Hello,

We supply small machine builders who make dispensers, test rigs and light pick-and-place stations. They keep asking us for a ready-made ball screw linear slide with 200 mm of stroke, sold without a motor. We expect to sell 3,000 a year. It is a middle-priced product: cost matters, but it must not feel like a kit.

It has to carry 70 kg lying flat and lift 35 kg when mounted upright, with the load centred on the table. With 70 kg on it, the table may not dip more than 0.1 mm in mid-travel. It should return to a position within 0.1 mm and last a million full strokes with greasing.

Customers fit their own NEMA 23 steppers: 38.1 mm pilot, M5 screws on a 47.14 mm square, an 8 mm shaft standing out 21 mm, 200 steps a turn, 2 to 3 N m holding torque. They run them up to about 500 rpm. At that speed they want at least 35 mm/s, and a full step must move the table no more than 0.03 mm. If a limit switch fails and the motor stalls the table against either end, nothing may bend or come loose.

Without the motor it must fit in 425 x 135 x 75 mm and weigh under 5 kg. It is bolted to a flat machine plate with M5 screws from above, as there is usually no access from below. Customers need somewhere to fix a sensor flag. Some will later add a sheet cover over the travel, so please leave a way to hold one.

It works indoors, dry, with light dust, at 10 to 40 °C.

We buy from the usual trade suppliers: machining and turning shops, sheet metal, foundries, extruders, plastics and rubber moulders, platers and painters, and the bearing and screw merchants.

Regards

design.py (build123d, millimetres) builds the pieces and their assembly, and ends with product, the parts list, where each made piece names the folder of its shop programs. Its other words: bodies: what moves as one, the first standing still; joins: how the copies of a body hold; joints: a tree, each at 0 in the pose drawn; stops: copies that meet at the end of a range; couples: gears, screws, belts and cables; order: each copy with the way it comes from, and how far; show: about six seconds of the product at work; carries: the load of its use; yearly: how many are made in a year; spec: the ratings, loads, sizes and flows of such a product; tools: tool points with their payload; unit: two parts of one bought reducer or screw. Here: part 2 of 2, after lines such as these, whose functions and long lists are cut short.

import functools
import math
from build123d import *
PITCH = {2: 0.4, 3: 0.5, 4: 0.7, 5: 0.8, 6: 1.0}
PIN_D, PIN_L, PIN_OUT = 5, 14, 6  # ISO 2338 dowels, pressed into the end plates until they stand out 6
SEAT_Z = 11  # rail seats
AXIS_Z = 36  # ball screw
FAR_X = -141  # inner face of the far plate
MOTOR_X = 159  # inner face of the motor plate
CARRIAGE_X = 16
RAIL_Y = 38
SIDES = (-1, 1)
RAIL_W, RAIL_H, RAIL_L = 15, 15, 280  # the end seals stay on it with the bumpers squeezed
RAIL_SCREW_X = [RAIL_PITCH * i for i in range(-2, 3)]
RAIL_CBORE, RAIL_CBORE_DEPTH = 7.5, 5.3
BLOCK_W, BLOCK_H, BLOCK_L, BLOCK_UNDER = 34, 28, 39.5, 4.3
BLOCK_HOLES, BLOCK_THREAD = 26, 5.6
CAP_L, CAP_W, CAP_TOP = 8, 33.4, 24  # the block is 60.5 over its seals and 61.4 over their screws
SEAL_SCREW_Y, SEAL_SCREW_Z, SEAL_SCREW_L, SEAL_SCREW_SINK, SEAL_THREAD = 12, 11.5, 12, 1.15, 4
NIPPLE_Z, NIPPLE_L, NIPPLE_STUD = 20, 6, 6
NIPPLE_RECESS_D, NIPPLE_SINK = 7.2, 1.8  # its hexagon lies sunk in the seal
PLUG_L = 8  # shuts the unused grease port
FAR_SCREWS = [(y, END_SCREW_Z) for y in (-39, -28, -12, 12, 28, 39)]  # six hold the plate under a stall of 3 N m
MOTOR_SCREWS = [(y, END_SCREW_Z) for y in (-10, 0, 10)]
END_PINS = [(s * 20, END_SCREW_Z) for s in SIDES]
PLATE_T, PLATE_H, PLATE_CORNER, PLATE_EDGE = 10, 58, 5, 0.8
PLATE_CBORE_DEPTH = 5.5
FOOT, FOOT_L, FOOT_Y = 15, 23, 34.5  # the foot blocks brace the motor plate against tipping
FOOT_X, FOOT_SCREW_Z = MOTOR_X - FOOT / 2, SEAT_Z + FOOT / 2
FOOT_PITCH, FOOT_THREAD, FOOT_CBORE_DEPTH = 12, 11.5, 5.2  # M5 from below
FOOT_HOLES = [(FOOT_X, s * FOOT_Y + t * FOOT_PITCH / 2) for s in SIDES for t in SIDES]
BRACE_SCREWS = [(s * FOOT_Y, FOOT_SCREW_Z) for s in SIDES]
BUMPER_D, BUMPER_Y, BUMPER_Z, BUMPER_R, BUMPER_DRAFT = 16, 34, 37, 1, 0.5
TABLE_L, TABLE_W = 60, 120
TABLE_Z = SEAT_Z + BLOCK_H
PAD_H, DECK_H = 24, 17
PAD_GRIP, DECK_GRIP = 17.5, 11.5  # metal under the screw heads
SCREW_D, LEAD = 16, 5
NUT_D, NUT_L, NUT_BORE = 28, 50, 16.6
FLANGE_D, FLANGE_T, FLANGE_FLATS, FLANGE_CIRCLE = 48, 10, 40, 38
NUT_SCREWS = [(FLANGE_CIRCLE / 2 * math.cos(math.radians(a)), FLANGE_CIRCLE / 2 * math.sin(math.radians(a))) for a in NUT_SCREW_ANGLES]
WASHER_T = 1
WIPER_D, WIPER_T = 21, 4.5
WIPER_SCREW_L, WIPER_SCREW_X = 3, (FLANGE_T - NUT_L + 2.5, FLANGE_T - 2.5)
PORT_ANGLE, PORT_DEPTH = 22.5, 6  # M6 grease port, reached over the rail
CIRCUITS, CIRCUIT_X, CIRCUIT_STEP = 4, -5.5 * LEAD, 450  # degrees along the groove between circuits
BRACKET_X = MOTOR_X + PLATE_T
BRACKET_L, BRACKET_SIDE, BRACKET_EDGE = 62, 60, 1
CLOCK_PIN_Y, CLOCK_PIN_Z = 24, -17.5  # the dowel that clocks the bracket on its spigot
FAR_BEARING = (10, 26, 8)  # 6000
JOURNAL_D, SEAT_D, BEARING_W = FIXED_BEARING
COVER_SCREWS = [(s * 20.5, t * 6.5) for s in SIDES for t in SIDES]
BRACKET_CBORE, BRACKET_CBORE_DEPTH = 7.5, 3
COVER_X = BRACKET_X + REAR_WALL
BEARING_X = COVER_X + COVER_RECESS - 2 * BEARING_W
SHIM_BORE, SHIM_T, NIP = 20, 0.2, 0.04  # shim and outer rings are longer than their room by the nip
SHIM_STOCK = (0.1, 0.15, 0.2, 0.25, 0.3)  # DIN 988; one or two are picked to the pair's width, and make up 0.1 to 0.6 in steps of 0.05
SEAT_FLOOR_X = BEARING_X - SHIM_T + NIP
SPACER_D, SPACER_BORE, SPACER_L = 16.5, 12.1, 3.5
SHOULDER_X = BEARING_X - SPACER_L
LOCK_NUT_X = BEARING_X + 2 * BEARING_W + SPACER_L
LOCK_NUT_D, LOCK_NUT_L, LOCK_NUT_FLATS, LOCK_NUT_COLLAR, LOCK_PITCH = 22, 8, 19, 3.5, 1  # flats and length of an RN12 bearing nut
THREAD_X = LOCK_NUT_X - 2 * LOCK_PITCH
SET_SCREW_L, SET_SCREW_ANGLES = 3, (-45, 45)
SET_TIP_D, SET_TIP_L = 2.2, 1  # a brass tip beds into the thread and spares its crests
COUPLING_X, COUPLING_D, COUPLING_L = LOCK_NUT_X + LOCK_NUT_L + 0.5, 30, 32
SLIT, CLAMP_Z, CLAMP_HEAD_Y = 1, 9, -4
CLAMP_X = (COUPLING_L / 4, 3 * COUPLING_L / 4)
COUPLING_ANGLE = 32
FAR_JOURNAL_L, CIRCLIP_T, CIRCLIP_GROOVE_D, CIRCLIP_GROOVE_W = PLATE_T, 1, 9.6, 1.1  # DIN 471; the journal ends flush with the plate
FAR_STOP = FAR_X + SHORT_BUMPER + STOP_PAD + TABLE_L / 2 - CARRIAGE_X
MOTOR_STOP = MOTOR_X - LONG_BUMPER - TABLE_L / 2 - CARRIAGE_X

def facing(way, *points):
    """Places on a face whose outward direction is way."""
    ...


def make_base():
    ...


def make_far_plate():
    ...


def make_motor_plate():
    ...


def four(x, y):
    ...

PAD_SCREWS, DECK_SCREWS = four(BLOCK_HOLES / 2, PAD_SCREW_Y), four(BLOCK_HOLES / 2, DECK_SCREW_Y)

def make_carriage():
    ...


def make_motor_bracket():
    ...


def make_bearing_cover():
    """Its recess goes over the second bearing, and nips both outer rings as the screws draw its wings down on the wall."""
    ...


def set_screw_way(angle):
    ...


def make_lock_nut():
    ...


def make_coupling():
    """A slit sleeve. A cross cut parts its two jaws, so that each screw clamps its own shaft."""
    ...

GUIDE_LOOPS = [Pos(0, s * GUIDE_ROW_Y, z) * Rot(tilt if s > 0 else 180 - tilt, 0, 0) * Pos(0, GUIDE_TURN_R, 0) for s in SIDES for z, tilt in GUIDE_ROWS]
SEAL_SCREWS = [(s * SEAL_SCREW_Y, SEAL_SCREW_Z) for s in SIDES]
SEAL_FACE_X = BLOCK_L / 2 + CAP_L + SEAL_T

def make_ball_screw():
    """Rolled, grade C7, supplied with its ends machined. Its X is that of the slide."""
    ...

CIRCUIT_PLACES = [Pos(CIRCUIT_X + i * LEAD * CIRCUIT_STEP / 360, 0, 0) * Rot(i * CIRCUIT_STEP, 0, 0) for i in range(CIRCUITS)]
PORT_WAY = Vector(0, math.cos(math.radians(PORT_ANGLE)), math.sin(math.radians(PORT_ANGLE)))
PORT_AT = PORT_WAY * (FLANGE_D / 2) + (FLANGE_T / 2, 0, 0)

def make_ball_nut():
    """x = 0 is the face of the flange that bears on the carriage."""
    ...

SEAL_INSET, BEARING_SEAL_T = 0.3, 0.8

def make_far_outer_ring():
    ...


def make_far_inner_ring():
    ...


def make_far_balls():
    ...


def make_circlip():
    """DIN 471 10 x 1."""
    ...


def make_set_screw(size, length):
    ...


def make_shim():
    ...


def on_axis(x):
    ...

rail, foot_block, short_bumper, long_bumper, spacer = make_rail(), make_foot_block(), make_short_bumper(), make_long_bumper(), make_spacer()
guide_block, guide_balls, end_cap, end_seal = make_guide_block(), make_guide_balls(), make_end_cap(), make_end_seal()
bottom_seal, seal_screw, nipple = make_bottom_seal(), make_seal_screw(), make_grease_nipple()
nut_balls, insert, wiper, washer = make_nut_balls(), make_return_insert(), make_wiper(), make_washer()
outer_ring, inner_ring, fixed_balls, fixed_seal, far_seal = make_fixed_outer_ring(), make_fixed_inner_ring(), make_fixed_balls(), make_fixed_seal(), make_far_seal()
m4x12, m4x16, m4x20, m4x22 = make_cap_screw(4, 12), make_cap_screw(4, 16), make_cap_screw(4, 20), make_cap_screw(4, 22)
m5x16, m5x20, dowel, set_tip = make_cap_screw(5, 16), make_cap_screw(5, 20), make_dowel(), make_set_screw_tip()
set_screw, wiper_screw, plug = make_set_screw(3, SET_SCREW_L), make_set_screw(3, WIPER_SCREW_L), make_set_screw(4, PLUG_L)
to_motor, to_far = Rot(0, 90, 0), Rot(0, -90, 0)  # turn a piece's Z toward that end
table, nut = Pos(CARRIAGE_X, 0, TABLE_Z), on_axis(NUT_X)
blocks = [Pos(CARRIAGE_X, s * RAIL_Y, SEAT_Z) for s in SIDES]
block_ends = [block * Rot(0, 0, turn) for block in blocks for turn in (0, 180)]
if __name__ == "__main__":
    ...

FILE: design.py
    fixed_bearings = [on_axis(BEARING_X), on_axis(BEARING_X + BEARING_W)]
    far_bearing = on_axis(FAR_X - FAR_BEARING[2])
    seal_places = [Pos(SEAL_INSET, 0, 0), Pos(BEARING_W - SEAL_INSET - BEARING_SEAL_T, 0, 0)]
    lock_nut, coupling = on_axis(LOCK_NUT_X), on_axis(COUPLING_X) * Rot(COUPLING_ANGLE, 0, 0)
    set_seats = [lock_nut * Rot(a, 0, 0) * Pos(LOCK_NUT_L / 2, 0, JOURNAL_D / 2) for a in SET_SCREW_ANGLES]

    assembly = Compound(children=[
        Location() * make_base(),  # Base-1
        *[Pos(0, s * RAIL_Y, SEAT_Z) * rail for s in SIDES],  # Rail
        *[Pos(x, s * RAIL_Y, SEAT_Z + RAIL_H - RAIL_CBORE_DEPTH) * m4x16 for s in SIDES for x in RAIL_SCREW_X],  # Rail screw
        *[Pos(FOOT_X, s * FOOT_Y, SEAT_Z) * foot_block for s in SIDES],  # Foot block
        *[Pos(x, y, FOOT_CBORE_DEPTH) * Rot(180, 0, 0) * m5x16 for x, y in FOOT_HOLES],  # Foot screw
        Pos(FAR_X, 0, 0) * make_far_plate(),  # Far plate-1
        *[Pos(FAR_X - PLATE_T + PLATE_CBORE_DEPTH, y, z) * to_far * m5x16 for y, z in FAR_SCREWS],  # Far plate screw
        Pos(MOTOR_X, 0, 0) * make_motor_plate(),  # Motor plate-1
        *[Pos(BRACKET_X - PLATE_CBORE_DEPTH, y, z) * to_motor * m5x16 for y, z in MOTOR_SCREWS + BRACE_SCREWS],  # Motor plate screw
        *[Pos(FAR_X + PIN_OUT, y, z) * to_far * dowel for y, z in END_PINS],  # Dowel
        *[Pos(MOTOR_X - PIN_OUT, y, z) * to_motor * dowel for y, z in END_PINS],  # Dowel
        Pos(BRACKET_X + PIN_OUT, CLOCK_PIN_Y, AXIS_Z + CLOCK_PIN_Z) * to_far * dowel,  # Dowel-5
        *[Pos(FAR_X, s * BUMPER_Y, BUMPER_Z) * to_motor * short_bumper for s in SIDES],  # Short bumper
        *[Pos(MOTOR_X, s * BUMPER_Y, BUMPER_Z) * to_far * long_bumper for s in SIDES],  # Long bumper
        on_axis(BRACKET_X) * make_motor_bracket(),  # Motor bracket-1
        on_axis(SEAT_FLOOR_X - NIP / 2) * to_motor * make_shim(),  # Shim-1
        on_axis(COVER_X) * Plane.YZ.location * make_bearing_cover(),  # Bearing cover-1
        *[Pos(MOTOR_X + BRACKET_CBORE_DEPTH, y, AXIS_Z + z) * to_far * m4x20 for y, z in COVER_SCREWS],  # Bracket screw
        *[place * outer_ring for place in fixed_bearings],  # Fixed bearing outer ring
        *[place * inner_ring for place in fixed_bearings],  # Fixed bearing inner ring
        *[place * fixed_balls for place in fixed_bearings],  # Fixed bearing balls
        *[place * side * fixed_seal for place in fixed_bearings for side in seal_places],  # Fixed bearing seal
        far_bearing * make_far_outer_ring(),  # Far bearing outer ring-1
        far_bearing * make_far_inner_ring(),  # Far bearing inner ring-1
        far_bearing * make_far_balls(),  # Far bearing balls-1
        *[far_bearing * side * far_seal for side in seal_places],  # Far bearing seal
        far_bearing * make_circlip(),  # Circlip-1
        on_axis(0) * make_ball_screw(),  # Ball screw-1
        *[on_axis(x) * spacer for x in (SHOULDER_X, LOCK_NUT_X - SPACER_L)],  # Spacer
        lock_nut * make_lock_nut(),  # Lock nut-1
        *[place * Pos(0, 0, SET_TIP_L + SET_SCREW_L) * set_screw for place in set_seats],  # Set screw
        *[place * set_tip for place in set_seats],  # Set screw tip
        coupling * make_coupling(),  # Coupling-1
        *[coupling * Pos(x, CLAMP_HEAD_Y, CLAMP_Z) * Rot(90, 0, 0) * m4x12 for x in CLAMP_X],  # Clamp screw
        table * make_carriage(),  # Carriage-1
        *[table * Pos(x, y, PAD_GRIP) * m4x22 for x, y in PAD_SCREWS],  # Pad screw
        *[table * Pos(x, y, DECK_GRIP) * m4x16 for x, y in DECK_SCREWS],  # Deck screw
        nut * make_ball_nut(),  # Ball nut-1
        *[nut * place * nut_balls for place in CIRCUIT_PLACES],  # Nut balls
        *[nut * place * insert for place in CIRCUIT_PLACES],  # Return insert
        *[nut * Pos(x, 0, 0) * wiper for x in (FLANGE_T - NUT_L, FLANGE_T - WIPER_T)],  # Wiper
        nut * facing(PORT_WAY, PORT_AT - PORT_WAY)[0] * make_set_screw(6, PORT_DEPTH - 1),  # Port plug-1
        *[nut * Pos(x, 0, -WIPER_D / 2 - WIPER_SCREW_L) * Rot(180, 0, 0) * wiper_screw for x in WIPER_SCREW_X],  # Wiper screw
        *[nut * Pos(FLANGE_T, y, z) * to_motor * washer for y, z in NUT_SCREWS],  # Nut washer
        *[nut * Pos(FLANGE_T + WASHER_T, y, z) * to_motor * m5x20 for y, z in NUT_SCREWS],  # Nut screw
        *[block * guide_block for block in blocks],  # Guide block
        *[block * loop * guide_balls for block in blocks for loop in GUIDE_LOOPS],  # Guide balls
        *[end * end_cap for end in block_ends],  # End cap
        *[end * end_seal for end in block_ends],  # End seal
        *[end * bottom_seal for end in block_ends],  # Bottom seal
        *[end * Pos(SEAL_FACE_X - SEAL_SCREW_SINK, y, z) * to_motor * seal_screw for end in block_ends for y, z in SEAL_SCREWS],  # Seal screw
        *[block * Pos(SEAL_FACE_X - NIPPLE_SINK, 0, NIPPLE_Z) * to_motor * nipple for block in blocks],  # Grease nipple
        *[block * Pos(-BLOCK_L / 2 - PLUG_L, 0, NIPPLE_Z) * to_far * plug for block in blocks],  # Grease plug
    ])


# ================================================================ product
def made(folder, material, finish, **more):
    return {"folder": folder, "material": material, "finish": finish, **more}


def part_of(unit, material, finish, **more):
    return {"bought": unit, "material": material, "finish": finish, **more}


def thread(size, start, end, male=False, pitch=None):
    return {"male": male, "d": size, "pitch": pitch or PITCH[size], "from": list(start), "to": list(end)}


def shank(size, length):
    return thread(size, (0, 0, 0), (0, 0, -length), male=True)


def copies(name, count, first=1):
    return [f"{name}-{i}" for i in range(first, first + count)]


def put(names, way, travel):
    return {"put": names, "from": way, "travel": travel}


GUIDE = f"linear guide, HGH15CA block on HGR15 rail {RAIL_L} long"
BALL_SCREW = "ball screw SFU1605 C7, 355 long, with its nut and machined ends"
FIXED = "angular contact ball bearing 7001-2RS 12x28x8, matched for pairs"
FLOATING = "ball bearing 6000-2RS 10x26x8, black-oxide outer ring"
SOFT_TIPPED = f"socket set screw M3x{SET_SCREW_L + SET_TIP_L} with brass tip"
STEEL, SCREW_STEEL = "bearing steel 100Cr6", "cold-heading steel C10C"
BLACK, DULL, ANODISED, BUFFER = "blackened steel", "#5e605e steel", "#e6e7e4 anodised", "#bcc38a plastic"
IN_A_BLOCK = {"Guide block": 1, "Guide balls": 4, "End cap": 2, "End seal": 2, "Bottom seal": 2, "Seal screw": 4, "Grease nipple": 1, "Grease plug": 1}
FREE_BLOCK, DATUM_BLOCK = ([part for name, count in IN_A_BLOCK.items() for part in copies(name, count, i * count + 1)] for i in (0, 1))
FREE_SCREWS, DATUM_SCREWS = ([f"{name}-{i + j}" for name in ("Pad screw", "Deck screw") for j in (0, 2)] for i in (1, 2))
NUT_PARTS = ["Ball nut-1", "Port plug-1"] + copies("Nut balls", CIRCUITS) + copies("Return insert", CIRCUITS) + copies("Wiper", 2) + copies("Wiper screw", 2)
FAR_PARTS = ["Far bearing outer ring-1", "Far bearing inner ring-1", "Far bearing balls-1"] + copies("Far bearing seal", 2)
FIXED_PARTS = [[f"Fixed bearing {part}-{i}" for part in ("outer ring", "inner ring", "balls")] + copies("Fixed bearing seal", 2, 2 * i - 1) for i in (1, 2)]
FROM_MOTOR, FROM_FAR, ABOVE, BELOW = [1, 0, 0], [-1, 0, 0], [0, 0, 1], [0, 0, -1]
RATED_KG, UPRIGHT_KG, G = 70, 35, 9.81

# It is sold as a bare axis: no motor, switch, board or cable belongs to it, so it has no drives.
product = {
    "name": "Ball screw linear slide, 200 stroke, for a NEMA 23 motor",
    "yearly": 3000,
    "pieces": {
        "Base": made("base", "aluminium 6063-T6", "#b2b3b1 anodised"),  # then laser-marked: UPRIGHT ONLY WITH A BRAKE MOTOR
        "Far plate": made("far_plate", "aluminium 6061-T6", ANODISED),
        "Motor plate": made("motor_plate", "aluminium 6061-T6", ANODISED),
        "Foot block": made("foot_block", "aluminium 6061-T6", ANODISED),
        "Carriage": made("carriage", "aluminium 6063-T6", ANODISED),
        "Motor bracket": made("motor_bracket", "aluminium A380", "black paint"),
        "Bearing cover": made("bearing_cover", "aluminium 6061-T6", "#1e1e20 anodised"),
        "Spacer": made("spacer", "free-cutting steel 11SMnPb30", BLACK),
        "Lock nut": made("lock_nut", "free-cutting steel 11SMnPb30", BLACK, threads=[
            thread(JOURNAL_D, (0, 0, 0), (LOCK_NUT_L, 0, 0), pitch=LOCK_PITCH)]),
        "Coupling": made("coupling", "aluminium 6061-T6", ANODISED),
        "Short bumper": made("short_bumper", "TPU", BUFFER),
        "Long bumper": made("long_bumper", "TPU", BUFFER),
        "Rail": part_of(GUIDE, "hardened shaft steel", "steel"),
        "Guide block": part_of(GUIDE, "case-hardening steel 16MnCr5", DULL, threads=[
            *[thread(4, (x, y, BLOCK_H), (x, y, BLOCK_H - BLOCK_THREAD)) for x, y in four(BLOCK_HOLES / 2, BLOCK_HOLES / 2)],
            *[thread(2, (s * BLOCK_L / 2, y, z), (s * (BLOCK_L / 2 - SEAL_THREAD), y, z)) for s in SIDES for y, z in SEAL_SCREWS]]),
        "Guide balls": part_of(GUIDE, STEEL, "chrome"),
        "End cap": part_of(GUIDE, "acetal (POM)", "#2a302e plastic", threads=[
            thread(4, (BLOCK_L / 2 + CAP_L, 0, NIPPLE_Z), (BLOCK_L / 2, 0, NIPPLE_Z))]),
        "End seal": part_of(GUIDE, "rubber NBR", "#96302c plastic"),
        "Bottom seal": part_of(GUIDE, "rubber NBR", "black rubber"),
        "Seal screw": part_of(GUIDE, SCREW_STEEL, BLACK, threads=[shank(2, SEAL_SCREW_L)]),
        "Grease nipple": part_of(GUIDE, "brass C360", "nickel", threads=[shank(4, NIPPLE_STUD)]),
        "Grease plug": part_of(GUIDE, SCREW_STEEL, BLACK, threads=[shank(4, PLUG_L)]),
        "Ball screw": part_of(BALL_SCREW, "hardened shaft steel", "polished steel", threads=[
            thread(JOURNAL_D, (COUPLING_X, 0, 0), (THREAD_X, 0, 0), male=True, pitch=LOCK_PITCH)]),
        "Ball nut": part_of(BALL_SCREW, "case-hardening steel 16MnCr5", DULL, threads=[
            thread(6, PORT_AT, PORT_AT - PORT_WAY * PORT_DEPTH),
            *[thread(3, (x, 0, -across / 2), (x, 0, -WIPER_D / 2)) for x, across in zip(WIPER_SCREW_X, (NUT_D, FLANGE_FLATS))]]),
        "Nut balls": part_of(BALL_SCREW, STEEL, "chrome"),
        "Return insert": part_of(BALL_SCREW, "acetal (POM)", "black plastic"),
        "Wiper": part_of(BALL_SCREW, "acetal (POM)", "black plastic"),
        "Wiper screw": part_of(BALL_SCREW, SCREW_STEEL, BLACK, threads=[shank(3, WIPER_SCREW_L)]),
        "Port plug": part_of(BALL_SCREW, SCREW_STEEL, BLACK, threads=[shank(6, PORT_DEPTH - 1)]),
        "Fixed bearing outer ring": part_of(FIXED, STEEL, "steel"),
        "Fixed bearing inner ring": part_of(FIXED, STEEL, "steel"),
        "Fixed bearing balls": part_of(FIXED, STEEL, "chrome"),
        "Fixed bearing seal": part_of(FIXED, "rubber NBR", "black rubber"),
        "Far bearing outer ring": part_of(FLOATING, STEEL, BLACK),
        "Far bearing inner ring": part_of(FLOATING, STEEL, "steel"),
        "Far bearing balls": part_of(FLOATING, STEEL, "chrome"),
        "Far bearing seal": part_of(FLOATING, "rubber NBR", "black rubber"),
        "Circlip": part_of("circlip DIN 471 10x1", "spring steel", BLACK, flexible=True),
        "Shim": part_of(f"shim ring DIN 988 {SHIM_BORE}x{SEAT_D}x{SHIM_T}, picked from a set of {min(SHIM_STOCK)} to {max(SHIM_STOCK)}", "steel DC01", "steel"),
        "Nut washer": part_of("washer ISO 7092 M5", "mild steel S235", "zinc steel"),
        "Rail screw": {"bought": "ISO4762 M4x16", "finish": BLACK},
        "Foot screw": {"bought": "ISO4762 M5x16", "finish": BLACK},
        "Deck screw": {"bought": "ISO4762 M4x16", "finish": BLACK},
        "Pad screw": {"bought": "ISO4762 M4x22", "finish": BLACK},
        "Far plate screw": {"bought": "ISO4762 M5x16", "finish": BLACK},
        "Motor plate screw": {"bought": "ISO4762 M5x16", "finish": BLACK},
        "Bracket screw": {"bought": "ISO4762 M4x20", "finish": BLACK},
        "Nut screw": {"bought": "ISO4762 M5x20", "finish": BLACK},
        "Clamp screw": {"bought": "ISO4762 M4x12", "finish": "zinc steel"},
        "Set screw": part_of(SOFT_TIPPED, "alloy steel 42CrMo4", BLACK, threads=[shank(3, SET_SCREW_L)]),
        "Set screw tip": part_of(SOFT_TIPPED, "brass C360", "brass"),
        "Dowel": {"bought": f"ISO2338 {PIN_D}x{PIN_L}", "finish": "steel"},
    },
    "bodies": {
        "frame": ["Base-1"],
        "carriage": ["Carriage-1"] + FREE_BLOCK + DATUM_BLOCK + FREE_SCREWS + DATUM_SCREWS + NUT_PARTS + copies("Nut screw", 4) + copies("Nut washer", 4),
        "spindle": ["Ball screw-1", "Lock nut-1", "Coupling-1", "Circlip-1", "Far bearing inner ring-1", "Far bearing balls-1"]
                   + copies("Fixed bearing inner ring", 2) + copies("Fixed bearing balls", 2) + copies("Spacer", 2)
                   + copies("Set screw", 2) + copies("Set screw tip", 2) + copies("Clamp screw", 2),
    },
    "joins": [
        *[[bumper, "Far plate-1", "snap"] for bumper in copies("Short bumper", 2)],
        *[[bumper, "Motor plate-1", "snap"] for bumper in copies("Long bumper", 2)],
        *[[dowel, "Far plate-1", "press"] for dowel in copies("Dowel", 2)],
        *[[dowel, "Motor plate-1", "press"] for dowel in copies("Dowel", 3, 3)],
        ["Far bearing inner ring-1", "Ball screw-1", "press"],
        ["Circlip-1", "Ball screw-1", "snap"],
        ["Coupling-1", "Ball screw-1", "clamp"],
    ],
    "joints": [
        {"name": "travel", "type": "slide", "on": "frame", "moves": "carriage", "at": [CARRIAGE_X, 0, AXIS_Z], "axis": [1, 0, 0], "range": [FAR_STOP, MOTOR_STOP]},
        {"name": "screw", "type": "hinge", "on": "frame", "moves": "spindle", "at": [BEARING_X + BEARING_W, 0, AXIS_Z], "axis": [1, 0, 0]},
    ],
    # The screw drives the table; the couple is written from the table, whose range limits both
    "couples": [{"follows": "screw", "drive": "travel", "ratio": -360 / LEAD, "between": ["Ball screw-1", "Ball nut-1"], "unit": True}],
    "stops": [
        {"joint": "travel", "at": FAR_STOP, "between": ["Carriage-1", "Short bumper-1"]},
        {"joint": "travel", "at": MOTOR_STOP, "between": ["Carriage-1", "Long bumper-1"]},
    ],
    "tools": [{"on": "Carriage-1", "at": [CARRIAGE_X, 0, TABLE_Z + PAD_H], "payload_kg": RATED_KG}],
    "carries": [{"on": ["Carriage-1"], "newtons": round(RATED_KG * G)}],
    # Screws go in with threadlocker. Rail shoulders, dowels and spigot set the screw parallel to the rails; the datum edge squares the table.
    # The nut screws stay finger-tight until both plates are on: the table is run to the motor stop and back 50, and they are tightened there
    "order": [
        {"group": "motor end", "steps": [
            {"put": ["Motor plate-1"]},
            put(copies("Dowel", 2, 3), FROM_FAR, 15),
            put(["Dowel-5"], FROM_MOTOR, 15),
            put(copies("Long bumper", 2), FROM_FAR, 10)]},
        {"group": "bed", "steps": [
            {"put": ["Base-1"]},
            put(copies("Rail", 2), ABOVE, 20),
            put(copies("Rail screw", 10), ABOVE, 30),
            put(copies("Foot block", 2), ABOVE, 20),
            put(["@motor end"], FROM_MOTOR, 30),
            put(copies("Motor plate screw", 3), FROM_MOTOR, 25),
            put(copies("Motor plate screw", 2, 4), FROM_MOTOR, 25),
            put(copies("Foot screw", 4), BELOW, 25)]},
        {"put": ["@bed"]},
        put(["Motor bracket-1"], FROM_MOTOR, 20),
        put(["Shim-1"], FROM_MOTOR, 80),
        put(FIXED_PARTS[0], FROM_MOTOR, 80),
        put(FIXED_PARTS[1], FROM_MOTOR, 80),
        {"put": ["Bearing cover-1"], "path": [[4, 0, 0], [0, 0, 55]]},
        put(copies("Bracket screw", 4), FROM_FAR, 30),
        {"group": "screw", "steps": [
            {"put": ["Ball screw-1"] + NUT_PARTS},
            put(FAR_PARTS, FROM_FAR, 20),
            put(["Circlip-1"], FROM_FAR, 10),
            put(["Spacer-1"], FROM_MOTOR, 60)]},
        {"group": "table", "steps": [
            {"put": ["Carriage-1"]},
            put(DATUM_BLOCK, BELOW, 30),
            put(DATUM_SCREWS, ABOVE, 35),
            put(["@screw"], FROM_MOTOR, 210),
            put(copies("Nut washer", 4), FROM_MOTOR, 10),
            put(copies("Nut screw", 4), FROM_MOTOR, 30)]},
        put(["@table"], FROM_FAR, 360),
        put(FREE_BLOCK, FROM_FAR, 220),  # it finds its place on its own rail
        put(FREE_SCREWS, ABOVE, 35),
        put(["Spacer-2"], FROM_MOTOR, 65),
        put(["Lock nut-1"], FROM_MOTOR, 60),
        *[put([f"Set screw-{i}", f"Set screw tip-{i}"], list(set_screw_way(a)), 15) for i, a in enumerate(SET_SCREW_ANGLES, 1)],
        {"group": "far end", "steps": [
            {"put": ["Far plate-1"]},
            put(copies("Dowel", 2), FROM_MOTOR, 15),
            put(copies("Short bumper", 2), FROM_MOTOR, 10)]},
        put(["@far end"], FROM_FAR, 30),
        put(copies("Far plate screw", 6), FROM_FAR, 25),
        {"group": "coupling", "steps": [
            {"put": ["Coupling-1"]},
            put(copies("Clamp screw", 2), list(set_screw_way(COUPLING_ANGLE + 90)), 25)]},
        put(["@coupling"], FROM_MOTOR, 50),
    ],
    "show": [
        {"move": {"travel": MOTOR_STOP - 3}, "seconds": 1.3},
        {"move": {"travel": FAR_STOP + 3}, "seconds": 2.8},
        {"move": {"travel": 0}, "seconds": 1.8},
    ],
    "spec": {
        "grams": 4200,
        "size": [BRACKET_X + BRACKET_L - FAR_X + FAR_JOURNAL_L, TABLE_W, AXIS_Z + BRACKET_SIDE / 2],
        "mates": [["Motor bracket-1", "NEMA 23"]],
        "loads": [
            {"on": "Carriage-1", "newtons": round(RATED_KG * G), "way": BELOW, "at": [CARRIAGE_X, 0, TABLE_Z + DECK_H]},
            {"joint": "screw", "newton_metres": 3},  # the strongest motor that customers fit
        ],
        "work": [{"drive": "screw", "by": "motor", "out": "travel", "travel": 200, "newtons": round(UPRIGHT_KG * G), "rated": 1900}],  # the buyer's stepper at 500 rpm
    },
}
